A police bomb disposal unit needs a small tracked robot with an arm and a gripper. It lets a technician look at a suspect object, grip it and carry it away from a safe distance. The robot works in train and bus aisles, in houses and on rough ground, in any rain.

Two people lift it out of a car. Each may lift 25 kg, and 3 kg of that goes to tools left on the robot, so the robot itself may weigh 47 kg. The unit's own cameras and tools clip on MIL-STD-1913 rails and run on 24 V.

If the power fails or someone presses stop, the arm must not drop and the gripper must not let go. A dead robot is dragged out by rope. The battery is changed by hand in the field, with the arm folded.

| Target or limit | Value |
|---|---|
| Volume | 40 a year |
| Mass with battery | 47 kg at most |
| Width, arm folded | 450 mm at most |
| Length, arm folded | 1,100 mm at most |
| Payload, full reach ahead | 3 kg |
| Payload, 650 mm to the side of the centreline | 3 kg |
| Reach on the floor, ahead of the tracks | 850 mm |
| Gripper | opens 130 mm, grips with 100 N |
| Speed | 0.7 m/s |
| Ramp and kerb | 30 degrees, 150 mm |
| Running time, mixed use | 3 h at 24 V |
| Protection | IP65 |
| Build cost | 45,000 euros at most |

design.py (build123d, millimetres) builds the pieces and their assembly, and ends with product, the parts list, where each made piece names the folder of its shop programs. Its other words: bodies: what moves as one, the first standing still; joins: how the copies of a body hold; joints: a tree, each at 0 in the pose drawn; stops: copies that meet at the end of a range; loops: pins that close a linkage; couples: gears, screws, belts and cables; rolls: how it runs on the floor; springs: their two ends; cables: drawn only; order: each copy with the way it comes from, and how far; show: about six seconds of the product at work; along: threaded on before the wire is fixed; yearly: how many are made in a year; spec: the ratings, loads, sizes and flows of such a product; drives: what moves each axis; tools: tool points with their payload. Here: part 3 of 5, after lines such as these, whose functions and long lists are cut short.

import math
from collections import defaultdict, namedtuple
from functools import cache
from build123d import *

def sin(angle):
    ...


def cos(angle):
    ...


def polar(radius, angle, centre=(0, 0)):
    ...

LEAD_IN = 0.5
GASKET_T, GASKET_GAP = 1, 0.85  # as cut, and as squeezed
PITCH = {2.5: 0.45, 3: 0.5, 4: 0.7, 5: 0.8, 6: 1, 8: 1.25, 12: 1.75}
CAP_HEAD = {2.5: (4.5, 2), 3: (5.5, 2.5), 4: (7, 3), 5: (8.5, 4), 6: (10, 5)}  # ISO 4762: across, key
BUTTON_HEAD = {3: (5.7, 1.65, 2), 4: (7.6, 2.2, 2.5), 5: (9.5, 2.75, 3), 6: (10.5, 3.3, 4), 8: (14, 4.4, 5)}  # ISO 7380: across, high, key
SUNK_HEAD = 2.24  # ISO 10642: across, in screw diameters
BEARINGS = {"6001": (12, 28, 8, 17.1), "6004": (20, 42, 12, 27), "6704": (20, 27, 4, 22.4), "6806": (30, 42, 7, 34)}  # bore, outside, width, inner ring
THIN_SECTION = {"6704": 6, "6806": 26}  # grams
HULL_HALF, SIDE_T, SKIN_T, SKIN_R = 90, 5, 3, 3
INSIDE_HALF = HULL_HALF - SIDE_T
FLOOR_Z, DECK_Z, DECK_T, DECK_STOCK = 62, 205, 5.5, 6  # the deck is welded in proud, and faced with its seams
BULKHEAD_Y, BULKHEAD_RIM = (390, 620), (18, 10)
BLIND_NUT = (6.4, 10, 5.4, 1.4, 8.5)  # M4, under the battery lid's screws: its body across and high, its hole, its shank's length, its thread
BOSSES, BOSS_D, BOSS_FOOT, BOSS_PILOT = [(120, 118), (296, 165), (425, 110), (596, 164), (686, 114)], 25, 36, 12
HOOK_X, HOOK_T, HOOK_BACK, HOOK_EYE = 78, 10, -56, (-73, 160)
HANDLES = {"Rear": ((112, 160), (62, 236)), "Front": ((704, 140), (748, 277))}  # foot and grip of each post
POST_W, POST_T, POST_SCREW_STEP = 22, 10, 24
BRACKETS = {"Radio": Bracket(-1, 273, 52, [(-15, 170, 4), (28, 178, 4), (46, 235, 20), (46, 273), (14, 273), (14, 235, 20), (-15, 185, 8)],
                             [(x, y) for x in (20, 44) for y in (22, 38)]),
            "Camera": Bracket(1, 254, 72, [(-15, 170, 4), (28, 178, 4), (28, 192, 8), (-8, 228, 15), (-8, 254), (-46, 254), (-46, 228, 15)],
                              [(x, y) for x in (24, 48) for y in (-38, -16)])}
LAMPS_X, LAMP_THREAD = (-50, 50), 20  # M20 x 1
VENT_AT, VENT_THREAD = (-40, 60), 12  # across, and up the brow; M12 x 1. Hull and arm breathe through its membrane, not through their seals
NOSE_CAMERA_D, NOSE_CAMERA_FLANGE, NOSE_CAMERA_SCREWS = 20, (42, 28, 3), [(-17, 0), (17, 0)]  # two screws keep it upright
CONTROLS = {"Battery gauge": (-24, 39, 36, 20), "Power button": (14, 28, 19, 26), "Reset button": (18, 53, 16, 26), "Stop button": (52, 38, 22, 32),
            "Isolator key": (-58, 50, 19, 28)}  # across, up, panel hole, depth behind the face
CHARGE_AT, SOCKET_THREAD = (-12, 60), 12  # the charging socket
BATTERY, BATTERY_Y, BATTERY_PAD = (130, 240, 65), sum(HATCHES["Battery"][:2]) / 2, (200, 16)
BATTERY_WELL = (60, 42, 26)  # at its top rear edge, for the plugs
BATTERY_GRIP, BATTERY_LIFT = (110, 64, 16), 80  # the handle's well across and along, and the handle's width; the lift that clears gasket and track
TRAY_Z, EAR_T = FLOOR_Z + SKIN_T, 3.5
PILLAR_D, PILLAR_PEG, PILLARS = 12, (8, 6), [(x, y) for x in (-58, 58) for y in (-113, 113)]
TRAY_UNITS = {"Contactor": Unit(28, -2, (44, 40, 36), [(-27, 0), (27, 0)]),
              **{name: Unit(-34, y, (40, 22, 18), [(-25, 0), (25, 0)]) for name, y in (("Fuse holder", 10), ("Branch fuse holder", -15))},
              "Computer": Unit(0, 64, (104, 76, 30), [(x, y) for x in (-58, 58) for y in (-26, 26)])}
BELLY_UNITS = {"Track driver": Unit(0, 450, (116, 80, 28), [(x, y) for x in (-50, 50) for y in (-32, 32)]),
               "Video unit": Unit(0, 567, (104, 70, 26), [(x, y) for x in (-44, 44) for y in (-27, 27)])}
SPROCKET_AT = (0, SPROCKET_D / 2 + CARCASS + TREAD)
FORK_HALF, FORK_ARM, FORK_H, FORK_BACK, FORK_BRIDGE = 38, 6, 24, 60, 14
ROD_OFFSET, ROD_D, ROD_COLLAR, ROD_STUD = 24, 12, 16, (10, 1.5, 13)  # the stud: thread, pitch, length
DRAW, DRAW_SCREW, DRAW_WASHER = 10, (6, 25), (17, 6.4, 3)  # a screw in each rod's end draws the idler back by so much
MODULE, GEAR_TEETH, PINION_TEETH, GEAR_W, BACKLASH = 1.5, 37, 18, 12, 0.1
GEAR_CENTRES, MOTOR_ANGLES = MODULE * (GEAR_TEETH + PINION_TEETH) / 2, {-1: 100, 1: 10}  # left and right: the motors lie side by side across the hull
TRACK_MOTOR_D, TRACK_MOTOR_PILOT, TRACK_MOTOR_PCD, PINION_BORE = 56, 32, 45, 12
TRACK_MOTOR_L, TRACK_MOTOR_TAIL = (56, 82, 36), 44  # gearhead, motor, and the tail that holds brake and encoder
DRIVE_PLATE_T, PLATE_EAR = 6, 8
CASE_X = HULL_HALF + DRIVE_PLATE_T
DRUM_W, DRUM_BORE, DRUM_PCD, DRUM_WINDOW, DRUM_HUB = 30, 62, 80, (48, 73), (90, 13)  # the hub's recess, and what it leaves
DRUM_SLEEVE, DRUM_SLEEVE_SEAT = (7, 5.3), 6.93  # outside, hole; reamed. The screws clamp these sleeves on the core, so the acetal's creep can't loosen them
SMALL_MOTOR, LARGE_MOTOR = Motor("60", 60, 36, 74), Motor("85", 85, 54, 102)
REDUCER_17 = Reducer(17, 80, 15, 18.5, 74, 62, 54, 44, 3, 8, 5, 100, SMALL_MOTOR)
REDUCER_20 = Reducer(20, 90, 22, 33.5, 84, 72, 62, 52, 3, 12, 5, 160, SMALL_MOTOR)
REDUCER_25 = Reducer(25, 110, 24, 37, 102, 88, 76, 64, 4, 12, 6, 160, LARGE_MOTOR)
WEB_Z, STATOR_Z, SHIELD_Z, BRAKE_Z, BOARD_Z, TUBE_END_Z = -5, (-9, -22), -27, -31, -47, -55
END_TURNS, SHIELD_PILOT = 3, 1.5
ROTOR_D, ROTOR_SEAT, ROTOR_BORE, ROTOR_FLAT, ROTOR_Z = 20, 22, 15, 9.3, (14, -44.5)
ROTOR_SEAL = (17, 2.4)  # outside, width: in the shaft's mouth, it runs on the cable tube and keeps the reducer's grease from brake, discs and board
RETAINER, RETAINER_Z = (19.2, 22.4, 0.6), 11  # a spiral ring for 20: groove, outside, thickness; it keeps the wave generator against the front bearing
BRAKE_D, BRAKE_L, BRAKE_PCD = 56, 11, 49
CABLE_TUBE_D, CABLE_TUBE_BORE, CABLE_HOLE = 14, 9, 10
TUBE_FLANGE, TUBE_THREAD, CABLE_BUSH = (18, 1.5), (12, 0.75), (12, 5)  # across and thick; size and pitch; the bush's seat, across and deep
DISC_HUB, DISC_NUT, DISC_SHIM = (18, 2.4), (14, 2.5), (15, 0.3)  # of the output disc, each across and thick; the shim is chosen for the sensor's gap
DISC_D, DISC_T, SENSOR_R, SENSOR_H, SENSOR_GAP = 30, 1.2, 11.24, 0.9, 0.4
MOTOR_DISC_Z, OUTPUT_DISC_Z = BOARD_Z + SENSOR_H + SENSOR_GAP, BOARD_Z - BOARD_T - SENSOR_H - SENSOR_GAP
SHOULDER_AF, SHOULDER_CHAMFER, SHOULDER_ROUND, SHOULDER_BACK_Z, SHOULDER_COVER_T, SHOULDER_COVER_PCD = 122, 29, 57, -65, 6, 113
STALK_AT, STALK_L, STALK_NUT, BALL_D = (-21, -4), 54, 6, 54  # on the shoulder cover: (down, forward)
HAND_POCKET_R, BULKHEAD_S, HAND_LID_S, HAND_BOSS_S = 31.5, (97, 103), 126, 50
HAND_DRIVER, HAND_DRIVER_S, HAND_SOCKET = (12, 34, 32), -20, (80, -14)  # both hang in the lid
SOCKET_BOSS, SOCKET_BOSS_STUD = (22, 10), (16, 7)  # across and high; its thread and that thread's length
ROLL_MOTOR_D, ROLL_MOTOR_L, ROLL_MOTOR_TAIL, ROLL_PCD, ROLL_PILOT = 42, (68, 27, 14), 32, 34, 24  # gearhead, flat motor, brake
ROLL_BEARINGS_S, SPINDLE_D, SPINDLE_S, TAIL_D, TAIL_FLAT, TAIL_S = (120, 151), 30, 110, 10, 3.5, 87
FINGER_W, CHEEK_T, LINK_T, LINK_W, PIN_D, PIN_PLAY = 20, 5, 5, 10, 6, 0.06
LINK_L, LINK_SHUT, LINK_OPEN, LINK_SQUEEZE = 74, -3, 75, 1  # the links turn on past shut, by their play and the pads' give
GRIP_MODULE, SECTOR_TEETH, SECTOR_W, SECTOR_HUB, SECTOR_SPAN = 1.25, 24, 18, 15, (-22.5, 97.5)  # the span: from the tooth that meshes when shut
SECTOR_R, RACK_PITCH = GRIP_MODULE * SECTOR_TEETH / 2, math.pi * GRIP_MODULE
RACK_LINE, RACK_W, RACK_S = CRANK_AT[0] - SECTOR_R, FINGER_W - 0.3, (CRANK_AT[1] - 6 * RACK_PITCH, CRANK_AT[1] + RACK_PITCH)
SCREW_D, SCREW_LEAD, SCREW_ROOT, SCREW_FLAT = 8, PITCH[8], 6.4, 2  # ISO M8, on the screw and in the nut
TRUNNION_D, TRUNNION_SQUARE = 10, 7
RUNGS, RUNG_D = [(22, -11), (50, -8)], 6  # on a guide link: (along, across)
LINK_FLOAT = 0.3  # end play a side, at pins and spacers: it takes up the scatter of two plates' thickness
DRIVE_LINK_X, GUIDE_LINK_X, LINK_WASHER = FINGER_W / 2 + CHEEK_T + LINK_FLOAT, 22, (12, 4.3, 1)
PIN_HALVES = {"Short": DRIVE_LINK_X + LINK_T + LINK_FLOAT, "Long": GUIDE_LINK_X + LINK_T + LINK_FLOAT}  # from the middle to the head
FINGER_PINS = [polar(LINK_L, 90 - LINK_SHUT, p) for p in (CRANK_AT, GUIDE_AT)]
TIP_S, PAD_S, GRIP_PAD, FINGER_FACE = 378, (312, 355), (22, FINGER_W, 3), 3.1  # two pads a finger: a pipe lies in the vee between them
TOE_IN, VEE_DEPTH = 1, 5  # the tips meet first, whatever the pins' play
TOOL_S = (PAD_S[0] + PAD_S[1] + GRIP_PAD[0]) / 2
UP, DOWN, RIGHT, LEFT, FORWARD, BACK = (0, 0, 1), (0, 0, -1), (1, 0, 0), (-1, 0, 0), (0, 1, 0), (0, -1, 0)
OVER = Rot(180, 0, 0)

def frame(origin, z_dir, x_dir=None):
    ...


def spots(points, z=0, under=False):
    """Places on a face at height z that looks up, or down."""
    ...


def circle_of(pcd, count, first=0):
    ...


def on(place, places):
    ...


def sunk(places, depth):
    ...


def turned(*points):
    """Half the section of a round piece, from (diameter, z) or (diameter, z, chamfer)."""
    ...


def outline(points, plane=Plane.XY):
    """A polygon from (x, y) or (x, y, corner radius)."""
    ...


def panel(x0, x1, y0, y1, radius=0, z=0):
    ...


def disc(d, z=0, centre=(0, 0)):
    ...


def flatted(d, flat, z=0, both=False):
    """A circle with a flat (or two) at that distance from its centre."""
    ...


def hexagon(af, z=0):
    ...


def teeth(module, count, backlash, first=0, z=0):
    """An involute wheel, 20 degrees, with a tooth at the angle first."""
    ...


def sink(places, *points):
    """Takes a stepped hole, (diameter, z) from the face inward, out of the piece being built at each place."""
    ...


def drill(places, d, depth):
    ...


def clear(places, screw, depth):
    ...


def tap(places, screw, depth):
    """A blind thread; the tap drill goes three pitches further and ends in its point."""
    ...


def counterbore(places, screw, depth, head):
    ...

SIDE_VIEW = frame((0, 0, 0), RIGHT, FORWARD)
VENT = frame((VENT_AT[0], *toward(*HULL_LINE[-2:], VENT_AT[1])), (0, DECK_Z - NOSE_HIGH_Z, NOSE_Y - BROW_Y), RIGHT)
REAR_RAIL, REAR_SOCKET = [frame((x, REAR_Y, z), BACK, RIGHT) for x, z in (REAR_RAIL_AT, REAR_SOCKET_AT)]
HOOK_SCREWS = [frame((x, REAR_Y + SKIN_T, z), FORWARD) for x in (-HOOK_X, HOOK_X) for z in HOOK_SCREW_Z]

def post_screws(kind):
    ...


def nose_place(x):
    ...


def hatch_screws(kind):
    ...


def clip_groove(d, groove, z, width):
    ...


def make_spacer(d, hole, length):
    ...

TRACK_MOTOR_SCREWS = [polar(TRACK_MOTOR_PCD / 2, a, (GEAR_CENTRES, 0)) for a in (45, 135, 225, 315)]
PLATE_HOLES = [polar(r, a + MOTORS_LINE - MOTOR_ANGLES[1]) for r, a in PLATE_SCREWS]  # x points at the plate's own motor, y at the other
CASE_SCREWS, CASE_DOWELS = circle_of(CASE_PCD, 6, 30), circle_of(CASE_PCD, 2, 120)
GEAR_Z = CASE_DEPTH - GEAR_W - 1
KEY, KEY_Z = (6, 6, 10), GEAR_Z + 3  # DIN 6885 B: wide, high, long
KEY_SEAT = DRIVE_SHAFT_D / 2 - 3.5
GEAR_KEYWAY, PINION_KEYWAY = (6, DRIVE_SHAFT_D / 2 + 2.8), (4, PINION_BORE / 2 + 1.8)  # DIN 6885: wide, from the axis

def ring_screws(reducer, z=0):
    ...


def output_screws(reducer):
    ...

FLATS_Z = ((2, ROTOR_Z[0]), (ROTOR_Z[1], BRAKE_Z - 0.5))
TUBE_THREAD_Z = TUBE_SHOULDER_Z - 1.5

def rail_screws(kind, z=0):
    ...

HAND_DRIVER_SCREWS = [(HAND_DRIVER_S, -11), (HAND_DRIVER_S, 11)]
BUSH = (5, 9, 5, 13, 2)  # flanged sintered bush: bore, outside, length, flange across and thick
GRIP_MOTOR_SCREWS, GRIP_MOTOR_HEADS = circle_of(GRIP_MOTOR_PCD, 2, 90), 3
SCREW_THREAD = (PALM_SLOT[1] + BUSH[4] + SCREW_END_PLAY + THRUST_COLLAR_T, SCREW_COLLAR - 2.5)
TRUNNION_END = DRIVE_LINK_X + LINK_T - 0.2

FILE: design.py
@cache
def make_sector_pinion(toothed=True):
    """With its own trunnions; x lies along the drive links, which sit on their square ends."""
    d, hub, tip, square = TRUNNION_D - PIN_PLAY, FINGER_W / 2 - 0.1, SECTOR_R + GRIP_MODULE, TRUNNION_SQUARE - 0.03
    mesh, lean = 90 + LINK_SHUT, math.degrees(math.acos(SECTOR_HUB / 2 / tip))
    first, final = mesh + SECTOR_SPAN[0], mesh + SECTOR_SPAN[1]
    with BuildPart() as piece:
        with BuildSketch():
            add(teeth(GRIP_MODULE, SECTOR_TEETH, BACKLASH, mesh) if toothed else disc(2 * tip))
            add(outline([polar(SECTOR_HUB / 2, first - lean), polar(tip, first), *[polar(2 * tip, a) for a in (first, (first + final) / 2, final)], polar(tip, final),
                         polar(SECTOR_HUB / 2, final + lean)]), mode=Mode.INTERSECT)
        extrude(amount=SECTOR_W / 2, both=True)
        revolve(turned((0, -DRIVE_LINK_X), (d, -DRIVE_LINK_X, 0.2), (d, -hub), (SECTOR_HUB, -hub), (SECTOR_HUB, hub), (d, hub), (d, DRIVE_LINK_X, 0.2), (0, DRIVE_LINK_X)), Axis.Z)
        with BuildSketch():
            Rectangle(square, square)
            Circle(d / 2 - 0.2, mode=Mode.INTERSECT)
        extrude(amount=TRUNNION_END, both=True)
        tap([Pos(0, 0, TRUNNION_END), Pos(0, 0, -TRUNNION_END) * OVER], 4, 9)
    return piece.part


@cache
def make_drive_link(broached=True):
    with BuildPart() as piece:
        with BuildSketch() as blank:
            Circle(8.5)
            SlotCenterPoint((LINK_L / 2, 0), (LINK_L, 0), LINK_W + 1)
            fillet(blank.vertices().filter_by(lambda v: 1 < v.X < 10), 10)
            if broached:
                Rectangle(TRUNNION_SQUARE, TRUNNION_SQUARE, mode=Mode.SUBTRACT)
            else:
                Circle(TRUNNION_SQUARE / 2, mode=Mode.SUBTRACT)
        extrude(amount=LINK_T)
        drill(spots([(LINK_L, 0)], LINK_T), PIN_D, LINK_T)
    return piece.part


@cache
def make_guide_link():
    half, (x0, y0), (x1, y1) = LINK_W / 2 + 0.5, *RUNGS
    with BuildPart() as piece:
        extrude(outline([(-half, half, half - 0.2), (-half, -half, half - 0.2), (x0 - 12, -half, 6), (x0 - 4, y0 - 4, 4), (x0 + 4, y0 - 4, 4), (x0 + 12, -half, 6), (x1 - 10, -half, 6),
                         (x1 - 4, y1 - 4, 4), (x1 + 4, y1 - 4, 4), (x1 + 10, -half, 6), (LINK_L + half, -half, half - 0.2), (LINK_L + half, half, half - 0.2)]), LINK_T)
        drill(spots([(0, 0), (LINK_L, 0)], LINK_T), PIN_D, LINK_T)
        clear(spots(RUNGS, LINK_T), 3, LINK_T)
    return piece.part


@cache
def make_rung():
    with BuildPart() as piece:
        revolve(turned((0, -GUIDE_LINK_X), (RUNG_D, -GUIDE_LINK_X, 0.3), (RUNG_D, GUIDE_LINK_X, 0.3), (0, GUIDE_LINK_X)), Axis.Z)
        tap([Pos(0, 0, GUIDE_LINK_X), Pos(0, 0, -GUIDE_LINK_X) * OVER], 3, 8)
    return piece.part


KNUCKLE = [(25, 256, 5), (38, 256, 5), (38, 302, 5)]
HEEL = (11, 282, 6)


def on_finger(s, depth=0):
    """A place on the finger's toed-in face, or that deep under it."""
    return FINGER_FACE + (TIP_S - s) * math.tan(math.radians(TOE_IN)) + depth, s


@cache
def make_finger():
    face = [(*on_finger(TIP_S), 0.8), on_finger(PAD_S[1]), (*on_finger(TOOL_S, VEE_DEPTH), 5), on_finger(PAD_S[0] + GRIP_PAD[0]), (*on_finger(PAD_S[0] - 2), 2)]
    with BuildPart() as piece:
        extrude(outline([(25, 257, 5), (37, 257, 5), (35, 296, 20), (10, TIP_S, 2), *face, (11, 298, 8), HEEL]), FINGER_W / 2, both=True)
        drill(spots(FINGER_PINS, FINGER_W / 2), PIN_D, FINGER_W)
    return piece.part


@cache
def make_finger_plate():
    with BuildPart() as piece:
        extrude(outline(KNUCKLE + [(11, 302, 5), HEEL]), CHEEK_T)
        drill(spots(FINGER_PINS, CHEEK_T), PIN_D, CHEEK_T)
    return piece.part


@cache
def make_link_pin(kind):
    """Headed, with a groove for an E-clip."""
    half = PIN_HALVES[kind]
    d, groove = PIN_D - PIN_PLAY, half + 0.1
    with BuildPart() as piece:
        revolve(turned((0, -half - 1.5), (9, -half - 1.5, 0.3), (9, -half), (d, -half), *clip_groove(d, 4, groove, 0.75), (d, groove + 2, 0.3), (0, groove + 2)), Axis.Z)
    return piece.part


def make_link_spacer():
    return make_spacer(9, 6.1, GUIDE_LINK_X - FINGER_W / 2 - CHEEK_T - LINK_FLOAT)


# ------------------------------------------------------------------ bought parts and units
@cache
def make_round(*points):
    """Any plain round bought part, from its section."""
    with BuildPart() as piece:
        revolve(turned(*points), Axis.Z)
    return piece.part


def make_ring(d, hole, z0, z1):
    return make_round((hole, z0), (d, z0), (d, z1), (hole, z1))


@cache
def make_screw(kind, d, length):
    if kind in ("Cap", "Alloy"):
        (across, key), top = CAP_HEAD[d], d
        head = [(d, 0), (across, 0), (across, top, 0.1 * d)]
    elif kind in ("Button", "Sealing"):
        across, top, key = BUTTON_HEAD[d]
        head = [(d, 0), (across, 0), (across, 0.15 * top), (0.8 * across, 0.6 * top), (1.2 * key, top)]
    elif kind == "Captive":
        top, key = 7, BUTTON_HEAD[d][2]
        head = [(d, 0), (2 * d, 0), (2 * d, 2), (2.5 * d, 2), (2.5 * d, top, 0.6)]
    elif kind == "Set":
        top, key, head = 0, d / 2, [(d, 0)]
    else:
        top, key = 0, BUTTON_HEAD[d][2]
        head = [(d, (1 - SUNK_HEAD) * d / 2), (SUNK_HEAD * d, 0)]
    with BuildPart() as piece:
        revolve(turned((0, -length), (d, -length, 0.1 * d), *head, (0, top)), Axis.Z)
        extrude(hexagon(key, top), -0.4 * d, mode=Mode.SUBTRACT)
    return piece.part


@cache
def make_nut(d, af, high, collar=0):
    with BuildPart() as piece:
        extrude(hexagon(af), high)
        if collar:
            extrude(disc(af - 1, high), collar)
        drill([Pos(0, 0, high + collar)], d, high + collar)
    return piece.part


@cache
def make_e_clip(groove, d, thickness):
    with BuildPart() as piece:
        extrude(disc(d), thickness)
        drill([Pos(0, 0, thickness)], groove, thickness)
        extrude(outline([(0, -0.42 * groove), (d, -0.6 * groove), (d, 0.6 * groove), (0, 0.42 * groove)]), thickness, mode=Mode.SUBTRACT)
    return piece.part


@cache
def make_retaining_ring():
    groove, d, thickness = RETAINER
    with BuildPart() as piece:
        extrude(disc(d), thickness)
        drill([Pos(0, 0, thickness)], groove, thickness)
        extrude(panel(-1, 1, 0, d), thickness, mode=Mode.SUBTRACT)
    return piece.part

def make_blind_nut():
    """The deck's metal flows into its knurled, undercut shank, which is drawn plain and tight"""
    d, high, hole, deep, thread = BLIND_NUT
    return make_round((4, -deep), (hole + 0.1, -deep), (hole + 0.1, 0), (d, 0), (d, high, 0.8), (0, high), (0, thread - deep), (4, thread - deep))


def raceway(size, gap):
    """Where the balls of a thin-section bearing run in its inner ring, and tie the rings together."""
    width, ring = BEARINGS[size][2:]
    return clip_groove(ring + 2 * gap, ring - 1 + 2 * gap, width / 4 + gap, width / 2 - 2 * gap) if size in THIN_SECTION else []


def make_inner_ring(size):
    hole, _, width, ring = BEARINGS[size]
    return make_round((hole, 0), (ring, 0), *raceway(size, 0), (ring, width), (hole, width))


def make_outer_ring(size):
    """With its balls and seals, which stand back from the faces."""
    _, d, width, ring = BEARINGS[size]
    race = d - (d - ring) * 0.55
    return make_round((race, 0), (d, 0), (d, width), (race, width), (race, width - 0.3), (ring + 0.2, width - 0.3), *raceway(size, 0.1)[::-1], (ring + 0.2, 0.3), (race, 0.3))


def make_lip_seal(hole, d, width):
    return make_round((hole, 0), (hole + 2, 0), (hole + 3, width - 1.5), (d - 3, width - 1.5), (d - 3, 0), (d, 0), (d, width), (hole, width))


def make_rotor_seal():
    d, width = ROTOR_SEAL
    return make_round((CABLE_TUBE_D, 0), (d + 0.1, 0, 0.2), (d + 0.1, width), (d - 1, width), (d - 1, 0.8), (CABLE_TUBE_D + 1, 0.8), (CABLE_TUBE_D + 1, width), (CABLE_TUBE_D, width))


@cache
def make_o_ring(hole, cord):
    with BuildPart() as piece:
        Torus((hole + cord) / 2, cord / 2)
    return piece.part


@cache
def make_key():
    with BuildPart() as piece:
        extrude(panel(KEY_SEAT, KEY_SEAT + KEY[1], -KEY[0] / 2, KEY[0] / 2, z=KEY_Z), KEY[2])
    return piece.part


@cache
def make_hex_spacer(stud=10):
    """M2.5, male and female."""
    length = BRAKE_Z - BOARD_Z
    with BuildPart() as piece:
        extrude(hexagon(5), length)
        extrude(disc(2.5), -stud)
        drill([Pos(0, 0, length)], 2.5, 7)
    return piece.part


TRACK_MOTOR_SOCKET = (TRACK_MOTOR_D / 2 - 1.5, 0, 16 - sum(TRACK_MOTOR_L))


@cache
def make_track_motor():
    """Its face lies at z = 0; the socket on its tail stays within the motor's own round."""
    d, (gear, motor, tail) = TRACK_MOTOR_D, TRACK_MOTOR_L
    with BuildPart() as piece:
        revolve(turned((0, -gear - motor - tail), (TRACK_MOTOR_TAIL, -gear - motor - tail, 1), (TRACK_MOTOR_TAIL, -gear - motor), (d, -gear - motor, 1), (d, -gear - 3),
                       (d - 3, -gear - 3), (d - 3, -gear), (d, -gear), (d, 0, 1), (TRACK_MOTOR_PILOT - 0.03, 0), (TRACK_MOTOR_PILOT - 0.03, 4, LEAD_IN),
                       (15.1, 4), (15.1, -20), (0, -20)), Axis.Z)
        extrude(frame(TRACK_MOTOR_SOCKET, RIGHT) * disc(16), -10)
        drill(spots(circle_of(TRACK_MOTOR_PCD, 4, 45)), 4, 10)
    return piece.part


@cache
def make_track_motor_shaft():
    shoulder = DRIVE_PLATE_T + GEAR_Z
    with BuildPart() as piece:
        revolve(turned((0, -20), (15, -20), (15, shoulder), (PINION_BORE - 0.02, shoulder), (PINION_BORE - 0.02, shoulder + GEAR_W, LEAD_IN), (0, shoulder + GEAR_W)), Axis.Z)
        extrude(panel(0, PINION_KEYWAY[1] - 0.3, -PINION_KEYWAY[0] / 2, PINION_KEYWAY[0] / 2, z=shoulder + 1), GEAR_W - 2)  # its key
    return piece.part


@cache
def make_reducer_ring(r):
    """Outer ring of the crossed-roller bearing, with the flexspline and the seal."""
    with BuildPart() as piece:
        revolve(turned((r.d - 0.02, 0, LEAD_IN), (r.d - 0.02, r.ring), (r.output + 0.2, r.ring), (r.output + 0.2, 2.5), (r.bore - 1, 2.5), (r.bore - 1, r.length - 3),
                       (r.bore - 2.4, r.length - 3), (r.bore - 2.4, 0)), Axis.Z)
        clear(ring_screws(r, r.ring), r.screw, r.ring)
    return piece.part


@cache
def make_reducer_output(r):
    """Inner ring of the bearing, with the circular spline."""
    with BuildPart() as piece:
        revolve(turned((r.bore, 2.6), (r.output, 2.6), (r.output, r.length, LEAD_IN), (r.bore, r.length, LEAD_IN)), Axis.Z)
        drill(sunk(output_screws(r), r.floor), r.screw, 12)
    return piece.part


@cache
def make_wave_generator(r):
    """Its nose bears on the front bearing's inner ring; the retaining ring lies in its mouth."""
    top, nose, flat = r.length - 3, WEB_Z + BEARINGS["6704"][2], FLATS_Z[0][0]
    with BuildPart() as piece:
        revolve(turned((0, nose), (ROTOR_SEAT, nose), (ROTOR_SEAT, 1), (34, 1), (34, top - 8), (r.bore - 2.6, top - 8), (r.bore - 2.6, top), (30, top), (30, RETAINER_Z), (0, RETAINER_Z)), Axis.Z)
        extrude(disc(ROTOR_D + 0.02, nose), flat + 0.2 - nose, mode=Mode.SUBTRACT)
        extrude(flatted(ROTOR_D + 0.02, ROTOR_FLAT + 0.02), top, mode=Mode.SUBTRACT)
    return piece.part


def make_stator(m):
    d, hole, (z0, z1) = m.stator - 0.05, m.rotor + 1, STATOR_Z
    return make_round((d, z0), (d - 6, z0), (d - 6, z0 + END_TURNS, 1), (hole + 3, z0 + END_TURNS, 1), (hole + 3, z0), (hole, z0),
                      (hole, z1), (hole + 3, z1), (hole + 3, z1 - END_TURNS, 1), (d - 6, z1 - END_TURNS, 1), (d - 6, z1), (d, z1))


def make_rotor(m):
    return make_ring(m.rotor, ROTOR_SEAT, STATOR_Z[1], STATOR_Z[0])


@cache
def make_brake():
    back = BRAKE_Z - BRAKE_L
    with BuildPart() as piece:
        revolve(turned((42, BRAKE_Z), (BRAKE_D, BRAKE_Z), (BRAKE_D, back, LEAD_IN), (27, back), (27, BRAKE_Z - 3.6), (42, BRAKE_Z - 3.6)), Axis.Z)
        counterbore(spots(circle_of(BRAKE_PCD, 3, 90), back, under=True), 2.5, BRAKE_L, 3)
    return piece.part


@cache
def make_brake_disc():
    top = FLATS_Z[1][1]
    with BuildPart() as piece:
        revolve(turned((0, top), (40, top), (40, top - 3), (26, top - 3), (26, top - 9), (0, top - 9)), Axis.Z)
        extrude(flatted(ROTOR_D + 0.02, ROTOR_FLAT + 0.02, top), -9, mode=Mode.SUBTRACT)
    return piece.part


@cache
def make_motor_disc():
    """On a plastic hub, which is pushed by hand on the rotor shaft's flat and keeps the brake's disc on."""
    cup = FLATS_Z[1][1] - 9.2
    with BuildPart() as piece:
        revolve(turned((ROTOR_BORE, MOTOR_DISC_Z), (DISC_D, MOTOR_DISC_Z), (DISC_D, ROTOR_Z[1]), (24, ROTOR_Z[1]), (24, cup), (ROTOR_BORE, cup)), Axis.Z)
        extrude(flatted(ROTOR_D - 0.06, ROTOR_FLAT + 0.02, cup), ROTOR_Z[1] - cup, mode=Mode.SUBTRACT)
    return piece.part


def make_output_disc():
    back, hole, (hub, long) = OUTPUT_DISC_Z - DISC_T, TUBE_THREAD[0] + 0.04, DISC_HUB
    return make_round((hole, OUTPUT_DISC_Z), (DISC_D, OUTPUT_DISC_Z), (DISC_D, back), (hub, back), (hub, OUTPUT_DISC_Z - long), (hole, OUTPUT_DISC_Z - long))


@cache
def make_hollow_gearmotor(d, lengths, pilot, screws, screw, hub, tail=None):
    """A planetary gearmotor with a hollow output; its face lies at z = 0. Lengths: gearhead, motor, and the tail if it has one."""
    gear, back, end = lengths[0], sum(lengths[:2]), sum(lengths)
    rear = [(0, -end), (tail, -end, 1), (tail, -back)] if tail else [(0, -end)]
    with BuildPart() as piece:
        revolve(turned(*rear, (d, -back, 1), (d, -gear - 1), (d - 1, -gear - 1), (d - 1, -gear), (d, -gear), (d, 0, d / 28), (pilot - 0.03, 0),
                       (pilot - 0.03, 1.8), (hub + 0.1, 1.8), (hub + 0.1, -12), (0, -12)), Axis.Z)
        drill(spots(screws), screw, 9)
    return piece.part


@cache
def make_flatted_hub(d, hole, flat, z0, z1):
    with BuildPart() as piece:
        extrude(disc(d, z0), z1 - z0)
        extrude(flatted(hole, flat, z0), z1 - z0, mode=Mode.SUBTRACT)
    return piece.part


SLIP_RING_H = 4.5


@cache
def make_slip_ring():
    """The brush plate of a pancake slip ring; its brushes are drawn as the ring that they sweep."""
    with BuildPart() as piece:
        revolve(turned((12, 0), (41, 0), (41, 2), (27, 2), (27, SLIP_RING_H), (12, SLIP_RING_H)), Axis.Z)
        clear(spots(circle_of(ROLL_PCD, 4), 2), 3, 2)
    return piece.part


def make_slip_ring_rotor():
    return make_ring(27, TAIL_D + 0.05, BULKHEAD_S[1] + SLIP_RING_H + 0.05, SPINDLE_S)


@cache
def make_battery():
    """35 cells of size 21700, seven in series. Its handle lies across it, sunk in its top like both its sockets."""
    (x, y, z), (wide, long, deep), (across, along, bar) = BATTERY, BATTERY_WELL, BATTERY_GRIP
    with BuildPart() as piece:
        extrude(panel(-x / 2, x / 2, -y / 2, y / 2, 5), z)
        drill(spots(PILLARS, under=True), PILLAR_PEG[0] + 0.6, PILLAR_PEG[1] + 1)
        extrude(panel(-wide / 2, wide / 2, -y / 2, long - y / 2, z=z), -deep, mode=Mode.SUBTRACT)
        extrude(panel(-12, 24, long - y / 2 - 8, long - y / 2, z=z - 21), 14)  # its keyed socket
        extrude(panel(-27, -15, long - y / 2 - 8, long - y / 2, z=z - 19), 10)  # its charging input
        extrude(panel(-across / 2, across / 2, -along / 2, along / 2, 10, z), -deep, mode=Mode.SUBTRACT)
        extrude(panel(-across / 2, across / 2, -bar / 2, bar / 2, z=z), -6)  # the handle
    return piece.part


@cache
def make_box_unit(name):
    """A boxed unit with fins: on ears, with a keyed socket at its end; or tapped from below, with the socket on top."""
    (x, y, z), holes = (TRAY_UNITS | BELLY_UNITS)[name][2:]
    with BuildPart() as piece:
        extrude(panel(-x / 2, x / 2, -y / 2, y / 2, 3), z)
        if x > 100:
            with Locations((0, 0, z)):
                with GridLocations(10, 0, 9, 1):
                    Box(5, y, 8, mode=Mode.SUBTRACT)
            extrude(panel(-36, 36, -y / 2 - 5, -y / 2, z=8) if name in TRAY_UNITS else panel(-46, 46, -y / 2, 14 - y / 2, z=z - 5), 10)
        if name in TRAY_UNITS:
            reach = [max(p[i] for p in holes) + 5 for i in (0, 1)]
            extrude(panel(-reach[0], reach[0], -reach[1], reach[1], 2), EAR_T)
            clear(spots(holes, EAR_T), 3, EAR_T)
        else:
            drill(spots(holes, under=True), 4, 8)
    return piece.part


@cache
def make_hand_driver():
    long, wide, deep = HAND_DRIVER
    with BuildPart() as piece:
        extrude(panel(HAND_DRIVER_S - long / 2, HAND_DRIVER_S + long / 2, -wide / 2, wide / 2, 1), -deep)
        drill(spots(HAND_DRIVER_SCREWS), 3, 7)
    return piece.part


def panel_body(name):
    d, depth = CONTROLS[name][2:]
    return [(0, -depth), (d - 2, -depth), (d - 2, -10), (d, -10), (d, 0)]


@cache
def make_isolator_key():
    d = CONTROLS["Isolator key"][2]
    with BuildPart() as piece:
        revolve(turned(*panel_body("Isolator key"), (d + 5, 0), (d + 5, 3, 1), (13, 3), (13, 8), (0, 8)), Axis.Z)
        extrude(outline([(-6, 6), (6, 6), (19, 32, 2), (-19, 32, 2)], Plane.XZ), 3.5, both=True)
    return piece.part


@cache
def make_hooded_control(name, d, hood, *face):
    """A control with a guard round its upper half."""
    with BuildPart() as piece:
        revolve(turned(*panel_body(name), (d, 0), *face), Axis.Z)
        revolve(turned((d - 4, 0), (d, 0), (d, hood), (d - 4, hood)), Axis.Z, 180)
    return piece.part


def make_battery_gauge():
    return make_hooded_control("Battery gauge", 46, 18, (46, 7, 1), (41, 7), (41, 5), (0, 5))


def make_stop_button():
    return make_hooded_control("Stop button", 42, 26, (42, 2), (22, 2), (22, 10), (16, 10), (16, 20), (28, 20, 1), (28, 28, 3), (0, 28))


def make_push_button(name, high):
    d = CONTROLS[name][2]
    return make_round(*panel_body(name), (d + 5, 0), (d + 5, high - 6, 1), (d + 2, high - 6), (d + 2, high, 2), (0, high))


def make_socket(high, d=17):
    """A round panel socket with its cap on, M12 x 1."""
    return make_round((0, -9), (SOCKET_THREAD, -9), (SOCKET_THREAD, 0), (d + 3, 0), (d + 3, 3), (d - 3, 3), (d - 3, 5), (d, 5), (d, high, 1.5), (0, high))


def make_lamp():
    return make_round((0, -26), (LAMP_THREAD - 2, -26), (LAMP_THREAD - 2, -6), (LAMP_THREAD, -6), (LAMP_THREAD, 0), (28, 0), (28, 9, 1.5), (24, 9), (20, 6), (0, 7))


@cache
def make_vent():
    """The membrane and the slots under its cap aren't drawn"""
    with BuildPart() as piece:
        revolve(turned((0, -6), (VENT_THREAD, -6, LEAD_IN), (VENT_THREAD, 3.5), (15, 3.5), (15, 6.5, 1), (0, 6.5)), Axis.Z)
        extrude(hexagon(16), 3)
        drill([Pos(0, 0, -6) * OVER], 7, 9)
    return piece.part


@cache
def make_camera_flange(thickness, hole):
    """The front camera's flange, and the seal under it."""
    with BuildPart() as piece:
        with BuildSketch():
            SlotOverall(*NOSE_CAMERA_FLANGE[:2])
        extrude(amount=thickness)
        drill([Pos(0, 0, thickness)], hole, thickness)
        clear(spots(NOSE_CAMERA_SCREWS, thickness), 3, thickness)
    return piece.part


@cache
def make_front_camera():
    with BuildPart() as piece:
        add(make_camera_flange(NOSE_CAMERA_FLANGE[2], NOSE_CAMERA_D))
        revolve(turned((0, -26), (NOSE_CAMERA_D, -26, 1), (NOSE_CAMERA_D, 0), (24, 0), (24, 9, 1.5), (16, 9), (12, 6), (0, 7)), Axis.Z)
    return piece.part


@cache
def make_gland():
    with BuildPart() as piece:
        revolve(turned((0, -8), (12, -8), (12, 5.5), (16.8, 5.5), (16.8, 17), (12, 22), (0, 22)), Axis.Z)
        extrude(hexagon(15), 3.5)
        drill([Pos(0, 0, 22)], 6.5, 30)
    return piece.part


@cache
def make_eye_bolt():
    with BuildPart() as piece:
        revolve(turned((0, -13), (8, -13, 0.6), (8, 0), (20, 0), (20, 3), (12, 7), (0, 7)), Axis.Z)
        with Locations(Pos(0, 0, 18) * Rot(90, 0, 0)):
            Torus(14, 4)
    return piece.part


@cache
def make_cable_cleat():
    with BuildPart() as piece:
        extrude(panel(-11, 11, -6, 6, 3), 7)
        extrude(panel(-4, 4, -7, 7, z=3), 4, mode=Mode.SUBTRACT)
        clear([Pos(0, 0, 3)], 3, 3)
    return piece.part


RADIO, RADIO_AT, ANTENNA_X, ANTENNA_L = (94, 48, 118), (-102, 36), 32, 378
RADIO_FEET = [(-HULL_HALF - x - RADIO_AT[0], y - RADIO_AT[1]) for x, y in BRACKETS["Radio"].holes]
CAMERA_AT = (126, -27)
CAMERA_FEET = [(HULL_HALF + x - CAMERA_AT[0], y - CAMERA_AT[1]) for x, y in BRACKETS["Camera"].holes]


@cache
def make_radio():
    x, y, z = RADIO
    rear = Plane(origin=(0, -y / 2, 0), x_dir=RIGHT, z_dir=BACK)
    with BuildPart() as piece:
        extrude(panel(-x / 2, x / 2, -y / 2, y / 2, 4), z)
        extrude(rear * panel(-36, 36, 72, 113, 3), 1.5)  # rating plate
        extrude(rear * panel(-26, 26, 10, 66, 5), 4)  # fan cover
        sink([rear.location * Pos(0, 38, 4)], (36, 0), (34, -2), (0, -2))
        with Locations(*on(rear.location, spots([(s * 42, v) for s in (-1, 1) for v in (8, 42, 76, 110)]) + spots([(s * 21, v) for s in (-1, 1) for v in (16, 60)], 4))):
            Cylinder(2.6, 3)
        extrude(panel(-18, 18, -14, 14, 4, z), 44)  # connector block and knob between the antennas
        drill(spots([(-ANTENNA_X, 0), (ANTENNA_X, 0)], z), 11.1, 10)  # TNC, 7/16-28
        drill(spots(RADIO_FEET, under=True), 4, 9)
    return piece.part


def make_antenna():
    return make_round((0, -8), (11.1, -8), (11.1, 0), (19, 0), (19, 16, 1), (14, 16), (14, 22), (21, 22, 1), (21, 40, 2), (15, 40), (15, 54), (18, 58), (18, ANTENNA_L, 2), (0, ANTENNA_L))


@cache
def make_rear_camera():
    with BuildPart() as piece:
        extrude(panel(-52, 38, -28, 40, z=10), 52)
        fillet(piece.edges().filter_by(Axis.Y), 12)
        extrude(disc(52), 10)
        extrude(frame((0, -28, 0), BACK, RIGHT) * panel(-48, -26, 40, 52, 3), 1)  # cover over its service port
        extrude(frame((-34, -28, 33), BACK) * disc(5), 1.5)  # the case's screw
        with Locations(frame((-52, 10, 35), LEFT)):
            add(make_round((0, 0), (52, 0), (52, 20, 5), (0, 20)))
        for (x, z), d in (((18, 45), 28), ((10, 21), 15)):  # zoom lens and lamp
            with Locations(frame((x, -28, z), BACK)):
                add(make_round((0, 0), (d, 0), (d, d / 2, 1), (d - 6, d / 2), (d - 8, d / 2 - 4), (0, d / 2 - 3)))
        drill(spots(CAMERA_FEET, under=True), 4, 9)
    return piece.part


@cache
def make_ball_camera():
    middle = BALL_D / 2 - 3
    with BuildPart() as piece:
        with Locations((0, 0, middle)):
            Sphere(BALL_D / 2)
        split(bisect_by=Plane.XY)
        drill([OVER], SOCKET_THREAD, 11)
        revolve(turned((BALL_D - 14, 8), (BALL_D, 8), (BALL_D, 9), (BALL_D - 14, 9)), Axis.Z, mode=Mode.SUBTRACT)  # the seam of its foot
        sink([frame((0, BALL_D / 2, middle), FORWARD)], (24, 0), (20, -6), (0, -5))  # the lens looks forward
    return piece.part


def make_cable_bush():
    """It keeps the cores off the mouth of the cable tube."""
    d, deep = CABLE_BUSH[0] - 0.1, CABLE_BUSH[1]
    return make_round((CABLE_TUBE_BORE, -deep), (d, -deep), (d, 0), (d + 5, 0), (d + 5, 1), (CABLE_TUBE_BORE, 1, 1))


def make_drum_sleeve():
    d, hole = DRUM_SLEEVE
    return make_round((hole, 0), (d, 0, 0.2), (d, DRUM_HUB[1]), (hole, DRUM_HUB[1]))


def make_bush():
    hole, d, length, flange, thick = BUSH
    return make_round((hole, thick - length), (d + 0.02, thick - length, 0.3), (d + 0.02, 0), (flange, 0), (flange, thick), (hole, thick))


# ------------------------------------------------------------------ the list of pieces
AL, SHEET, STRONG = "aluminium 6061-T6", "aluminium 5052-H32", "aluminium 7075-T6"
TOUGH = "stainless steel 420"  # as quenched and tempered bar, 600 MPa at yield
STEEL, STAINLESS, GEAR_STEEL, ACETAL, EPDM = "alloy steel 42CrMo4", "stainless steel 303", "case-hardening steel 16MnCr5", "acetal (POM)", "rubber EPDM"
GREY, BLACK, BRIGHT, DARK = "#b0aca8 paint", "#18181a paint", "aluminium", "#18181a plastic"
PIECES = {}


def made(material, finish, *names, **words):
    for name in names:
        PIECES[name] = {"folder": name.lower().replace(" ", "_"), "material": material, "finish": finish, **words}


def bought(name, sold_as, finish=None, grams=None, **words):
    PIECES[name] = {"bought": sold_as, **({"finish": finish} if finish else {}), **({"grams": grams} if grams else {}), **words}


def threads(places, d, depth, male=False, pitch=None):
    return [{"male": male, "d": d, "pitch": pitch or PITCH[d], "from": list(p.position), "to": list((p * Pos(0, 0, -depth)).position)} for p in places]


def stub(d, length, pitch=1):
    return threads([Pos()], d, length, True, pitch)


made(SHEET, GREY, "Hull side", "Belly", "Bulkhead", "Deck frame", "Deck cover", "Battery lid", "Belly lid", "Upper arm lid", "Forearm lid", "Hand lid")
made(SHEET, BLACK, "Switch panel", "Radio bracket", "Camera bracket", "Side guard", "Guard bezel")
made(SHEET, BRIGHT, "Board tray", "Arm rest")
made(AL, GREY, "Frame boss", "Shoulder housing", "Shoulder cover", "Upper arm root", "Upper arm tube", "Elbow housing", "Forearm root", "Forearm tube", "Wrist housing")
made(AL, "#707276 paint", "Turret base", "Turret plate")
made(AL, "#dcdad6 paint", "Wrist link", "Roll nose")
made(AL, BLACK, "Rear handle post", "Front handle post", "Handle grip", "Track frame", "Guard post", "Rod anchor", "Drive plate", "Elbow cover", "Wrist drum", "Long rail", "Short rail", "Rail saddle")
made(AL, BLACK, "Idler fork", threads=threads([frame((-FORK_BACK, y, 0), LEFT) for y in (-ROD_OFFSET, ROD_OFFSET)], ROD_STUD[0], FORK_BRIDGE, pitch=ROD_STUD[1]))
made(AL, BLACK, "Camera stalk", threads=threads([Pos(0, 0, -2)], SOCKET_THREAD, 5, True, 1) + threads([Pos(0, 0, STALK_L + 9)], SOCKET_THREAD, STALK_NUT + 10, True, 1))
PIECES["Shoulder cover"]["threads"] = threads(spots([STALK_AT]), SOCKET_THREAD, SHOULDER_COVER_T, pitch=1)
made(AL, "black anodised", "Socket boss",
     threads=threads([Pos(0, 0, -2)], SOCKET_BOSS_STUD[0], SOCKET_BOSS_STUD[1] - 2, True, 1) + threads([Pos(0, 0, SOCKET_BOSS[1])], SOCKET_THREAD, SOCKET_BOSS[1] + SOCKET_BOSS_STUD[1], pitch=1))
made(AL, "#85765c paint", "Side boss")
made(AL, BRIGHT, "Gear case", "Battery pillar", "Rail nut bar", "Turret housing", "Turret hub", "Small end shield", "Large end shield")
made(AL, BRIGHT, "Cable tube 17", "Cable tube 20", "Cable tube 25", threads=threads([Pos(0, 0, TUBE_THREAD_Z)], TUBE_THREAD[0], TUBE_THREAD_Z - TUBE_END_Z, True, TUBE_THREAD[1]))
made(STRONG, "black anodised", "Sprocket core", "Roll spindle", "Palm", "Gripper housing", "Finger")
made(STRONG, BRIGHT, "Cheek", "Drive link", "Guide link", "Rung", "Finger plate")
made(STAINLESS, "stainless steel", "Idler spacer", "Bearing spacer")
made(TOUGH, "stainless steel", "Stub axle", "Idler pin", "Short link pin", "Long link pin", "Sector pinion", "Thrust collar")
made(TOUGH, "stainless steel", "Recoil rod",
     threads=threads([Pos(0, 0, -3)], ROD_STUD[0], ROD_STUD[2] - 3, True, ROD_STUD[1]))
made(TOUGH, "stainless steel", "Lead screw", threads=threads([Pos(0, 0, SCREW_THREAD[1])], SCREW_D, SCREW_THREAD[1] - SCREW_THREAD[0], True, SCREW_LEAD))
made(STEEL, "steel", "Drive shaft", "Rotor shaft")
made(GEAR_STEEL, "steel", "Drive gear", "Drive pinion")
made("phosphor bronze", "bronze", "Link spacer")
made("phosphor bronze", "bronze", "Rack nut", threads=threads([Pos(0, 0, RACK_S[1])], SCREW_D, RACK_S[1] - RACK_S[0], pitch=SCREW_LEAD))
made("structural steel S355", BLACK, "Tow hook", "Clamp bar")
made("spring steel", "#2c5fb0 paint", "Recoil spring")
made(ACETAL, DARK, "Road wheel", "Return roller", "Sprocket drum")
made("rubber NR", "#2a2a2c rubber", "Track")
made(EPDM, "black rubber", "Turret gasket", "Shoulder gasket", "Upper arm gasket", "Elbow gasket", "Forearm gasket", "Wrist gasket", "Hand gasket",
     "Rest pad", "Grip pad")
made("foam", "black foam", "Deck gasket", "Battery gasket", "Belly gasket", "Panel gasket", "Battery pad")
made("FR4", "green plastic", "Driver board", "Power board")

for size in BEARINGS:
    for ring, grams in (("inner", 0.3), ("outer", 0.7)):
        if size not in THIN_SECTION:
            bought(f"Bearing {size} {ring}", f"BEARING {size}")
        else:
            bought(f"Bearing {size} {ring}", f"thin-section ball bearing {size}-2RS", "steel", grams * THIN_SECTION[size])
for r, grams in ((REDUCER_17, 420), (REDUCER_20, 890), (REDUCER_25, 1440)):
    unit = f"sealed strain wave reducer unit size {r.size}, {r.ratio}:1, with crossed-roller bearing"
    bought(f"Reducer {r.size} ring", unit, "blackened steel", 0.5 * grams)
    bought(f"Reducer {r.size} output", unit, "steel", 0.35 * grams, threads=threads(sunk(output_screws(r), r.floor), r.screw, 12))
    bought(f"Wave generator {r.size}", unit, "steel", 0.15 * grams)
for m, rating, grams in ((SMALL_MOTOR, "80 W, 0.6 N m at 3.8 A", (160, 60)), (LARGE_MOTOR, "120 W, 1.4 N m at 4.7 A", (290, 130))):
    bought(f"Stator {m.name}", f"frameless brushless motor {m.name} x 13, 24 V {rating}", "copper", grams[0])
    bought(f"Rotor {m.name}", f"frameless brushless motor {m.name} x 13, 24 V {rating}", "steel", grams[1])
bought("Brake", "spring-applied hollow brake 24 V 5 W 1.5 N m", "blackened steel", 110)
bought("Brake disc", "spring-applied hollow brake 24 V 5 W 1.5 N m", "steel", 20)
bought("Motor encoder ring", "axial nonius encoder disc 30, 32 pole pairs, on a push-on hub for a 20 shaft with a flat", "dark grey plastic", 7, material="PBT-GF30")
bought("Output encoder ring", "axial nonius encoder disc 30, 32 pole pairs, on a steel hub, bore 12", "blackened steel", 7)
bought("Disc shim", "shim ring 12 x 15 x 0.3, from a set of 0.1 to 0.5", "stainless steel", 0.15)
bought("Disc nut", "thin hexagon nut M12 x 0.75, 14 across flats", "brass", 1.3, threads=threads([OVER], TUBE_THREAD[0], DISC_NUT[1], pitch=TUBE_THREAD[1]))
bought("Retaining ring", "light spiral retaining ring for a 20 shaft, flat wire 1.6 x 0.6", "blackened steel", 0.5, material="spring steel", flexible=True)
for name, stud in (("Hex spacer", 10), ("Short hex spacer", 4)):
    bought(name, f"hexagon spacer M2.5 x 16, stud {stud}", "brass", 3, threads=stub(2.5, stud, 0.45) + threads([Pos(0, 0, BRAKE_Z - BOARD_Z)], 2.5, 7))
TRACK_MOTOR = "brushless planetary gear motor 24 V 250 W 16:1, with spring brake and encoder"
bought("Track motor", TRACK_MOTOR, BLACK, 1900, threads=threads(spots(circle_of(TRACK_MOTOR_PCD, 4, 45)), 4, 10))
bought("Track motor shaft", TRACK_MOTOR, "steel", 60)
ROLL_MOTOR = "flat brushless motor 24 V 70 W with planetary gear 42, 156:1, 15 N m, brake and encoder"
bought("Roll motor", ROLL_MOTOR, BLACK, 665, threads=threads(spots(circle_of(ROLL_PCD, 4)), 3, 9))
bought("Roll motor hub", ROLL_MOTOR, "steel", 15)
GRIP_MOTOR = "brushless planetary gear motor 24 V 30 W 29:1, 300 rpm, 1.65 N m in short duty, with encoder"
bought("Grip motor", GRIP_MOTOR, BLACK, 130, threads=threads(spots(GRIP_MOTOR_SCREWS), 2.5, 9))
bought("Grip motor hub", GRIP_MOTOR, "steel", 4)
bought("Slip ring", "pancake slip ring, brush plate, 8 ways, 2 A", DARK, 8)
bought("Slip ring rotor", "pancake slip ring, track plate, 8 ways, 2 A", "brass", 5)
bought("Hand driver", "two-axis CAN servo drive 24 V 2 x 5 A, with brake and accessory outputs and CAN terminator", DARK, 25, threads=threads(spots(HAND_DRIVER_SCREWS), 3, 7))
for ring, grams in (("shaft washer", 1.5), ("race", 2.5)):
    bought(f"Thrust {ring}", "thrust ball bearing F8-16M, 8 x 16 x 5, stainless", "stainless steel", grams)
bought("Track cord", "endless rubberised aramid cord ply 72 x 1", "#c8b440 plastic", 170, material="fabric")
bought("Rod bush", "PTFE-lined plain bush 12 x 14 x 15", "bronze", 4.5)
bought("Gasket stop", "spacer ring 6 x 3.2 x 2", "stainless steel", 0.3)
bought("Drum sleeve", "press-in compression limiter sleeve for M5, 7 x 5.3 x 13", "stainless steel", 1.7)
bought("Blind nut", "closed-end self-clinching nut M4, stainless", "stainless steel", 2, threads=threads(spots([(0, 0)], -BLIND_NUT[3], under=True), 4, BLIND_NUT[4]))
bought("Camera nut", "ISO4035 M12x1", "blackened steel")
bought("Camera seal", "flat seal for the drive camera's flange, 1 EPDM", "black rubber", 0.6, material=EPDM)
bought("Ring nut", "self-locking slotted ring nut M30 x 1", "steel", 25, threads=threads([OVER], SPINDLE_D, 7, pitch=1))
bought("Drive seal", "shaft seal 26 x 42 x 7 NBR", "black rubber", 10, material="rubber NBR")
bought("Roll seal", "shaft seal 33 x 42 x 5 NBR", "black rubber", 5, material="rubber NBR")
bought("Rotor seal", "press-in spring-energised PTFE lip seal 14 x 17 x 2.4", "dark grey plastic", 0.4, material="PTFE")
bought("Trunnion seal", "ORING 9.5x1.5", material="rubber NBR")
bought("Turret seal", "ORING 94x2.5", material="rubber NBR")
bought("Bearing shim", "shim ring 23 x 26.8 x 0.5, from a set of 0.2 to 0.9 in steps of 0.025", "stainless steel", 0.6)
bought("Cable bush", "flanged nylon cable bush 9 x 12 x 6", "white plastic", 0.4, material="PA6")
bought("Screw bush", "flanged sintered bronze bush 5 x 9 x 5, flange 13 x 2", "bronze", 2.4)
bought("Key", "parallel key DIN 6885 B 6 x 6 x 10", "steel", 3)
bought("Gear washer", "shaft end washer 26 x 6.4 x 2", "steel", 8)
bought("Dowel", "ISO2338 4x10")
bought("Washer M8", "ISO7089 M8")
bought("Draw washer", "heavy washer DIN 7349 17 x 6.4 x 3", "stainless steel", 4.5)
bought("Draw screw", "self-locking socket cap screw M6x25, with a nylon patch", "stainless steel", 7.5, threads=stub(*DRAW_SCREW))
bought("Axle washer", "hardened heavy washer 17 x 8.4 x 3", "stainless steel", 4)
bought("Washer M4", "large washer ISO 7093 12 x 4.3 x 1", "stainless steel", 0.8)
bought("Lock nut M8", "ISO7040 M8")
bought("Clip 4", "DIN6799 4")
bought("Clip 9", "DIN6799 9")
bought("Standoff", "STANDOFF M3x8")
bought("Gland", "GLAND M12", DARK)
bought("Gland nut", "lock nut M12 x 1.5 for glands", DARK, 2, threads=threads([OVER], 12, 4, pitch=1.5))
for d in sorted({c[2] for c in CONTROLS.values()} | {SOCKET_THREAD}):
    bought(f"Panel nut M{d}", f"panel nut M{d} x 1", "brass", d / 5, threads=threads([OVER], d, 3, pitch=1))
for d in sorted({c[2] for c in CONTROLS.values()} | {SOCKET_THREAD, LAMP_THREAD}):
    bought(f"Panel seal M{d}", f"flat seal {d + 4} x {d} x {GASKET_T} EPDM", "black rubber", d / 100, material=EPDM)
for name, sold_as, finish, grams in (("Isolator key", "sealed battery isolator switch 24 V 50 A with key", "#e0c81e plastic", 45),
                                     ("Battery gauge", "round battery gauge 24 V with hood", "#77778a plastic", 45),
                                     ("Power button", "sealed latching push button 19 mm, 24 V 3 A", "#2b94d6 plastic", 20),
                                     ("Reset button", "sealed push button 16 mm, 24 V 3 A", "#e0557a plastic", 15),
                                     ("Stop button", "emergency stop button 22 mm, 2 NC, 24 V 6 A, with guard", "#d8352a plastic", 50)):
    bought(name, sold_as, finish, grams, threads=stub(CONTROLS[name][2], 10))
bought("Tether socket", "tether socket M12 X-coded, with cap", "stainless steel", 30, threads=stub(SOCKET_THREAD, 9))
bought("Charge socket", "power socket M12 T-coded, 12 A, with cap", DARK, 14, threads=stub(SOCKET_THREAD, 9))
bought("Accessory socket", "accessory socket M12, 24 V, CAN and video, with cap", DARK, 12, threads=stub(SOCKET_THREAD, 9))
bought("Front camera", "sealed flange-mounted drive camera 12 V 2 W", BLACK, 45)
bought("Lamp", "sealed LED lamp 12 V 3 W, M20", BRIGHT, 30, threads=stub(LAMP_THREAD, 6))
bought("Vent", "screw-in membrane vent M12 x 1, IP67, 1.5 l/min at 70 mbar", DARK, 2, threads=stub(VENT_THREAD, 6))
bought("Ball camera", "sealed ball camera 12 V 2 W", DARK, 110, threads=threads([OVER], SOCKET_THREAD, 11, pitch=1))
bought("Rear camera", "sealed zoom camera with lamp, 12 V 8 W", DARK, 520, threads=threads(spots(CAMERA_FEET, under=True), 4, 9))
bought("Radio", "MIMO mesh radio 12 V 20 W", "#222226 paint", 750,
       threads=threads(spots(RADIO_FEET, under=True), 4, 9) + threads(spots([(-ANTENNA_X, 0), (ANTENNA_X, 0)], RADIO[2]), 11.1, 10, pitch=0.907))
bought("Antenna", "omnidirectional antenna with TNC plug", DARK, 70, threads=stub(11.1, 8, 0.907))
bought("Eye bolt", "stainless eye bolt M8", "stainless steel", 45, threads=stub(8, 13, 1.25))
bought("Cable cleat", "screw-on cable tie mount", DARK, 1)
bought("Key tag", "key tag on a cord", "#e0c81e plastic", 3)
bought("Battery", "lithium-ion battery pack 24 V 25 Ah, with handle, protection circuit, thermistor and a fused, one-way charging input", "#2a4f8f plastic", 4000)
bought("Contactor", "two-pole contactor 50 A, coil 24 V 4 W", DARK, 130)
bought("Fuse holder", "fuse holder with 40 A fuse", DARK, 35)
bought("Branch fuse holder", "fuse holder with 15 A fuse", DARK, 35)
bought("Computer", "fanless control computer 12 V 12 W with CAN, Ethernet, digital I/O and tilt sensor", BLACK, 280)
for name, sold_as, grams in (("Track driver", "dual brushless motor driver 24 V 2 x 30 A, with brake outputs and CAN terminator", 330), ("Video unit", "Ethernet switch and video encoder 12 V 6 W", 190)):
    bought(name, sold_as, BLACK, grams, threads=threads(spots(BELLY_UNITS[name].holes, under=True), 4, 8))


# ------------------------------------------------------------------ putting it together, in the order of assembly
PLACES, BODIES = defaultdict(list), defaultdict(list, hull=[])
ORDER, JOINS, JOINTS, COUPLES, LOOPS, STOPS, SPRINGS, DRIVES, WHEELS = ([] for _ in range(9))


def way_of(place, local=UP):
    return [round(v, 6) for v in (place * Pos(*local)).position - place.position]


def point_of(place, *local):
    return [round(v, 3) for v in (place * Pos(*local)).position]


def copy_of(piece, body, place):
    PLACES[piece].append(place)
    BODIES[body].append(name := f"{piece}-{len(PLACES[piece])}")
    return name


def fit(steps, piece, body, places, local=UP, travel=40, join=None, **words):
    """Puts a copy at each place, coming from the local direction given; join is (the other copy, the kind)."""
    names, ways = [], defaultdict(list)
    for place in places if isinstance(places, list) else [places]:
        names.append(copy_of(piece, body, place))
        ways[tuple(way_of(place, local))].append(names[-1])
    steps += [{"put": put, **(words or {"from": list(way), "travel": travel})} for way, put in ways.items()]
    JOINS.extend([name, *join] for name in names if join)
    return names if isinstance(places, list) else names[0]


def fit_unit(steps, parts, place, local=UP, travel=40, **words):
    """The parts of one bought unit, as (piece, body)."""
    names = [copy_of(piece, body, place) for piece, body in parts]
    steps.append({"put": names, **(words or {"from": way_of(place, local), "travel": travel})})
    return names


def fit_group(steps, name, sub, way, travel):
    steps += [{"group": name, "steps": sub}, {"put": ["@" + name], "from": list(way), "travel": travel}]


def last(piece):
    return f"{piece}-{len(PLACES[piece])}"

def seal(copy, *others):
    """Machined faces that keep water out, clamped by their screws."""
    JOINS.extend([copy, other, "glue"] for other in others)  # a film of flange sealant, which carries no load and is parted for service


def bond(tube, *ends):
    """Structural epoxy fills the play of a spigot and carries the link's moment; the screws are tightened once it has cured, and stop peeling."""
    JOINS.extend([tube, end, "glue"] for end in ends)


def fit_sealed(steps, piece, body, places, d):
    """A fitting that goes through a wall, on its flat seal."""
    fit(steps, f"Panel seal M{d}", body, places)
    return fit(steps, piece, body, sunk(places, -GASKET_GAP))


def screws(steps, kind, d, length, body, places, **words):
    """All but the captive ones go in with medium thread locker, which also shuts the holes that are tapped through. Alloy screws are class 12.9, the others A2-70."""
    piece = f"{kind} screw M{d}x{length}"
    if kind == "Sealing":  # the O-ring lies inside the head and is not drawn
        bought(piece, f"button head sealing screw M{d}x{length}, with an O-ring under its head", "stainless steel", d * d * length / 110, threads=stub(d, length, PITCH[d]))
    elif kind == "Captive":
        bought(piece, f"captive knurled screw M{d}x{length}", "stainless steel", 4, threads=stub(d, length, PITCH[d]))
    else:
        standard = dict(Cap="ISO4762", Alloy="ISO4762", Button="ISO7380", Sunk="ISO10642", Set="ISO4026")[kind]
        bought(piece, f"{standard} M{d}x{length}", "zinc steel" if kind == "Alloy" else "stainless steel")
    return fit(steps, piece, body, places, UP, length + 2, **words)


def bearing(steps, size, inner, outer, place, local, seat=None, shaft=None):
    rings = fit_unit(steps, [(f"Bearing {size} inner", inner), (f"Bearing {size} outer", outer)], place, local, 80)
    JOINS.extend([ring, other, "press"] for ring, other in zip(rings, (shaft, seat)) if other)
    return rings


def hinge(name, parent, body, place, local=UP, **words):
    JOINTS.append({"name": name, "type": "hinge", "on": parent, "moves": body, "at": point_of(place, 0, 0, 0), "axis": way_of(place, local), **words})


def beside(side, x, y=0, z=0, angle=0):
    """A place on the left (-1) or right (1) side, with z pointing outward and x turned up from forward by the angle."""
    return frame((side * x, y, z), (side, 0, 0), (0, cos(angle), sin(angle)))


def besides(side, x, points):
    return [beside(side, x, *p) for p in points]


def plate(side, x, thickness):
    """The place of a side plate whose inner face lies x from the middle."""
    return Pos(x if side > 0 else -x - thickness, 0, 0) * SIDE_VIEW


SIDES = {-1: "left", 1: "right"}


def build_hull():
    """The outer seams are TIG welded all round; the bulkheads are welded to floor and sides."""
    left = fit(ORDER, "Hull side", "hull", plate(-1, INSIDE_HALF, SIDE_T))
    belly = fit(ORDER, "Belly", "hull", SIDE_VIEW, join=(left, "weld"))
    walls = fit(ORDER, "Bulkhead", "hull", [frame((0, y + SKIN_T, 0), BACK, RIGHT) for y in BULKHEAD_Y], RIGHT, 180, join=(belly, "weld"))
    right = fit(ORDER, "Hull side", "hull", plate(1, INSIDE_HALF, SIDE_T), join=(belly, "weld"))
    JOINS.extend([wall, other, "weld"] for wall in walls for other in (left, right))
    deck = fit(ORDER, "Deck frame", "hull", Pos(0, 0, DECK_Z - DECK_T))
    JOINS.extend([deck, other, "weld"] for other in (left, right, belly))
    for side, wall in ((-1, left), (1, right)):
        fit(ORDER, "Frame boss", "hull", besides(side, HULL_HALF, BOSSES), join=(wall, "weld"))
    # Squeezed in on sealant, through the hatch, once the hull is painted; they keep out the rain that passes the lid's screws
    for x, y in hatch_screws("Battery"):
        fit(ORDER, "Blind nut", "hull", Pos(x, y, DECK_Z - DECK_T) * OVER, join=(deck, "press"), path=[[0, 0, -15], [-x, BATTERY_Y - y, 0], [0, 0, 60]])
    seal(belly, *fit(ORDER, "Tow hook", "hull", [Pos(x - HOOK_T / 2, 0, 0) * SIDE_VIEW for x in (-HOOK_X, HOOK_X)], LEFT))
    for place in HOOK_SCREWS:
        screws(ORDER, "Sealing", 6, 12, "hull", place, path=[[0, 20, 0], [-place.position.X, BATTERY_Y, 0], [0, 0, 160]])
    # The rail for tools left on the robot, out of the way of arm and battery
    for place in on(REAR_RAIL, rail_screws("Short", -SKIN_T)):
        fit(ORDER, "Blind nut", "hull", place * OVER, join=(belly, "press"), path=[[0, 20, 0], [-place.position.X, BATTERY_Y, 0], [0, 0, 160]])
    fit(ORDER, "Short rail", "hull", REAR_RAIL)
    screws(ORDER, "Button", 4, 10, "hull", on(REAR_RAIL, rail_screws("Short", 3)))
    fit_sealed(ORDER, "Accessory socket", "hull", [REAR_SOCKET], SOCKET_THREAD)
    fit_sealed(ORDER, "Lamp", "hull", [nose_place(x) for x in LAMPS_X], LAMP_THREAD)
    fit(ORDER, "Camera seal", "hull", nose_place(0))
    fit(ORDER, "Front camera", "hull", nose_place(0) * Pos(0, 0, GASKET_GAP))
    screws(ORDER, "Sealing", 3, 8, "hull", on(nose_place(0), spots(NOSE_CAMERA_SCREWS, GASKET_GAP + NOSE_CAMERA_FLANGE[2])))
    fit_sealed(ORDER, "Vent", "hull", [VENT], VENT_THREAD)


def build_handles(side):
    for kind, (_, grip) in HANDLES.items():
        handle = []
        fit(handle, f"{kind} handle post", "hull", plate(side, HULL_HALF, POST_T))
        fit(handle, "Handle grip", "hull", beside(side, HULL_HALF + POST_T, *grip))
        screws(handle, "Button", 8, 25, "hull", beside(side, HULL_HALF, *grip) * OVER)
        fit_group(ORDER, f"{SIDES[side]} {kind.lower()} handle", handle, (side, 0, 0), 40)
        screws(ORDER, "Cap", 6, 16, "hull", besides(side, HULL_HALF + POST_T, post_screws(kind)))


def gear_case_place(side):
    """The case, and the turn of its shaft that brings a tooth gap of the sprocket under the track's rearmost lug."""
    return beside(side, CASE_X, *SPROCKET_AT, MOTOR_ANGLES[side]), side * (60 - MOTOR_ANGLES[side])


def motor_place(side):
    """Both motors have their sockets forward."""
    return gear_case_place(side)[0] * Pos(GEAR_CENTRES, 0, -DRIVE_PLATE_T) * Rot(0, 0, MOTOR_ANGLES[side] - MOTOR_ANGLES[1])


def build_track_motor(side):
    pinion, (case, turn), steps = f"{SIDES[side]} pinion", gear_case_place(side), []
    spindle = case * Pos(GEAR_CENTRES, 0, -DRIVE_PLATE_T) * Rot(0, 0, 180 / PINION_TEETH - turn * GEAR_TEETH / PINION_TEETH)
    drive_plate = fit(steps, "Drive plate", "hull", case)
    by = [copy_of("Track motor", "hull", motor_place(side)), copy_of("Track motor shaft", pinion, spindle)]
    steps.append({"put": by, "from": [-side, 0, 0], "travel": 40})
    screws(steps, "Sunk", 4, 12, "hull", on(case, spots(TRACK_MOTOR_SCREWS)))
    small = fit(steps, "Drive pinion", pinion, spindle * Pos(0, 0, DRIVE_PLATE_T + GEAR_Z), join=(by[1], "glue"))  # keyed, and kept on by retaining compound
    fit(steps, "Dowel", "hull", on(case, spots(CASE_DOWELS, -5)), join=(drive_plate, "press"))
    fit_group(ORDER, f"{SIDES[side]} motor plate", steps, (side, 0, 0), 190)
    screws(ORDER, "Sunk", 5, 12, "hull", on(case, spots(PLATE_HOLES)))
    return drive_plate, by, small
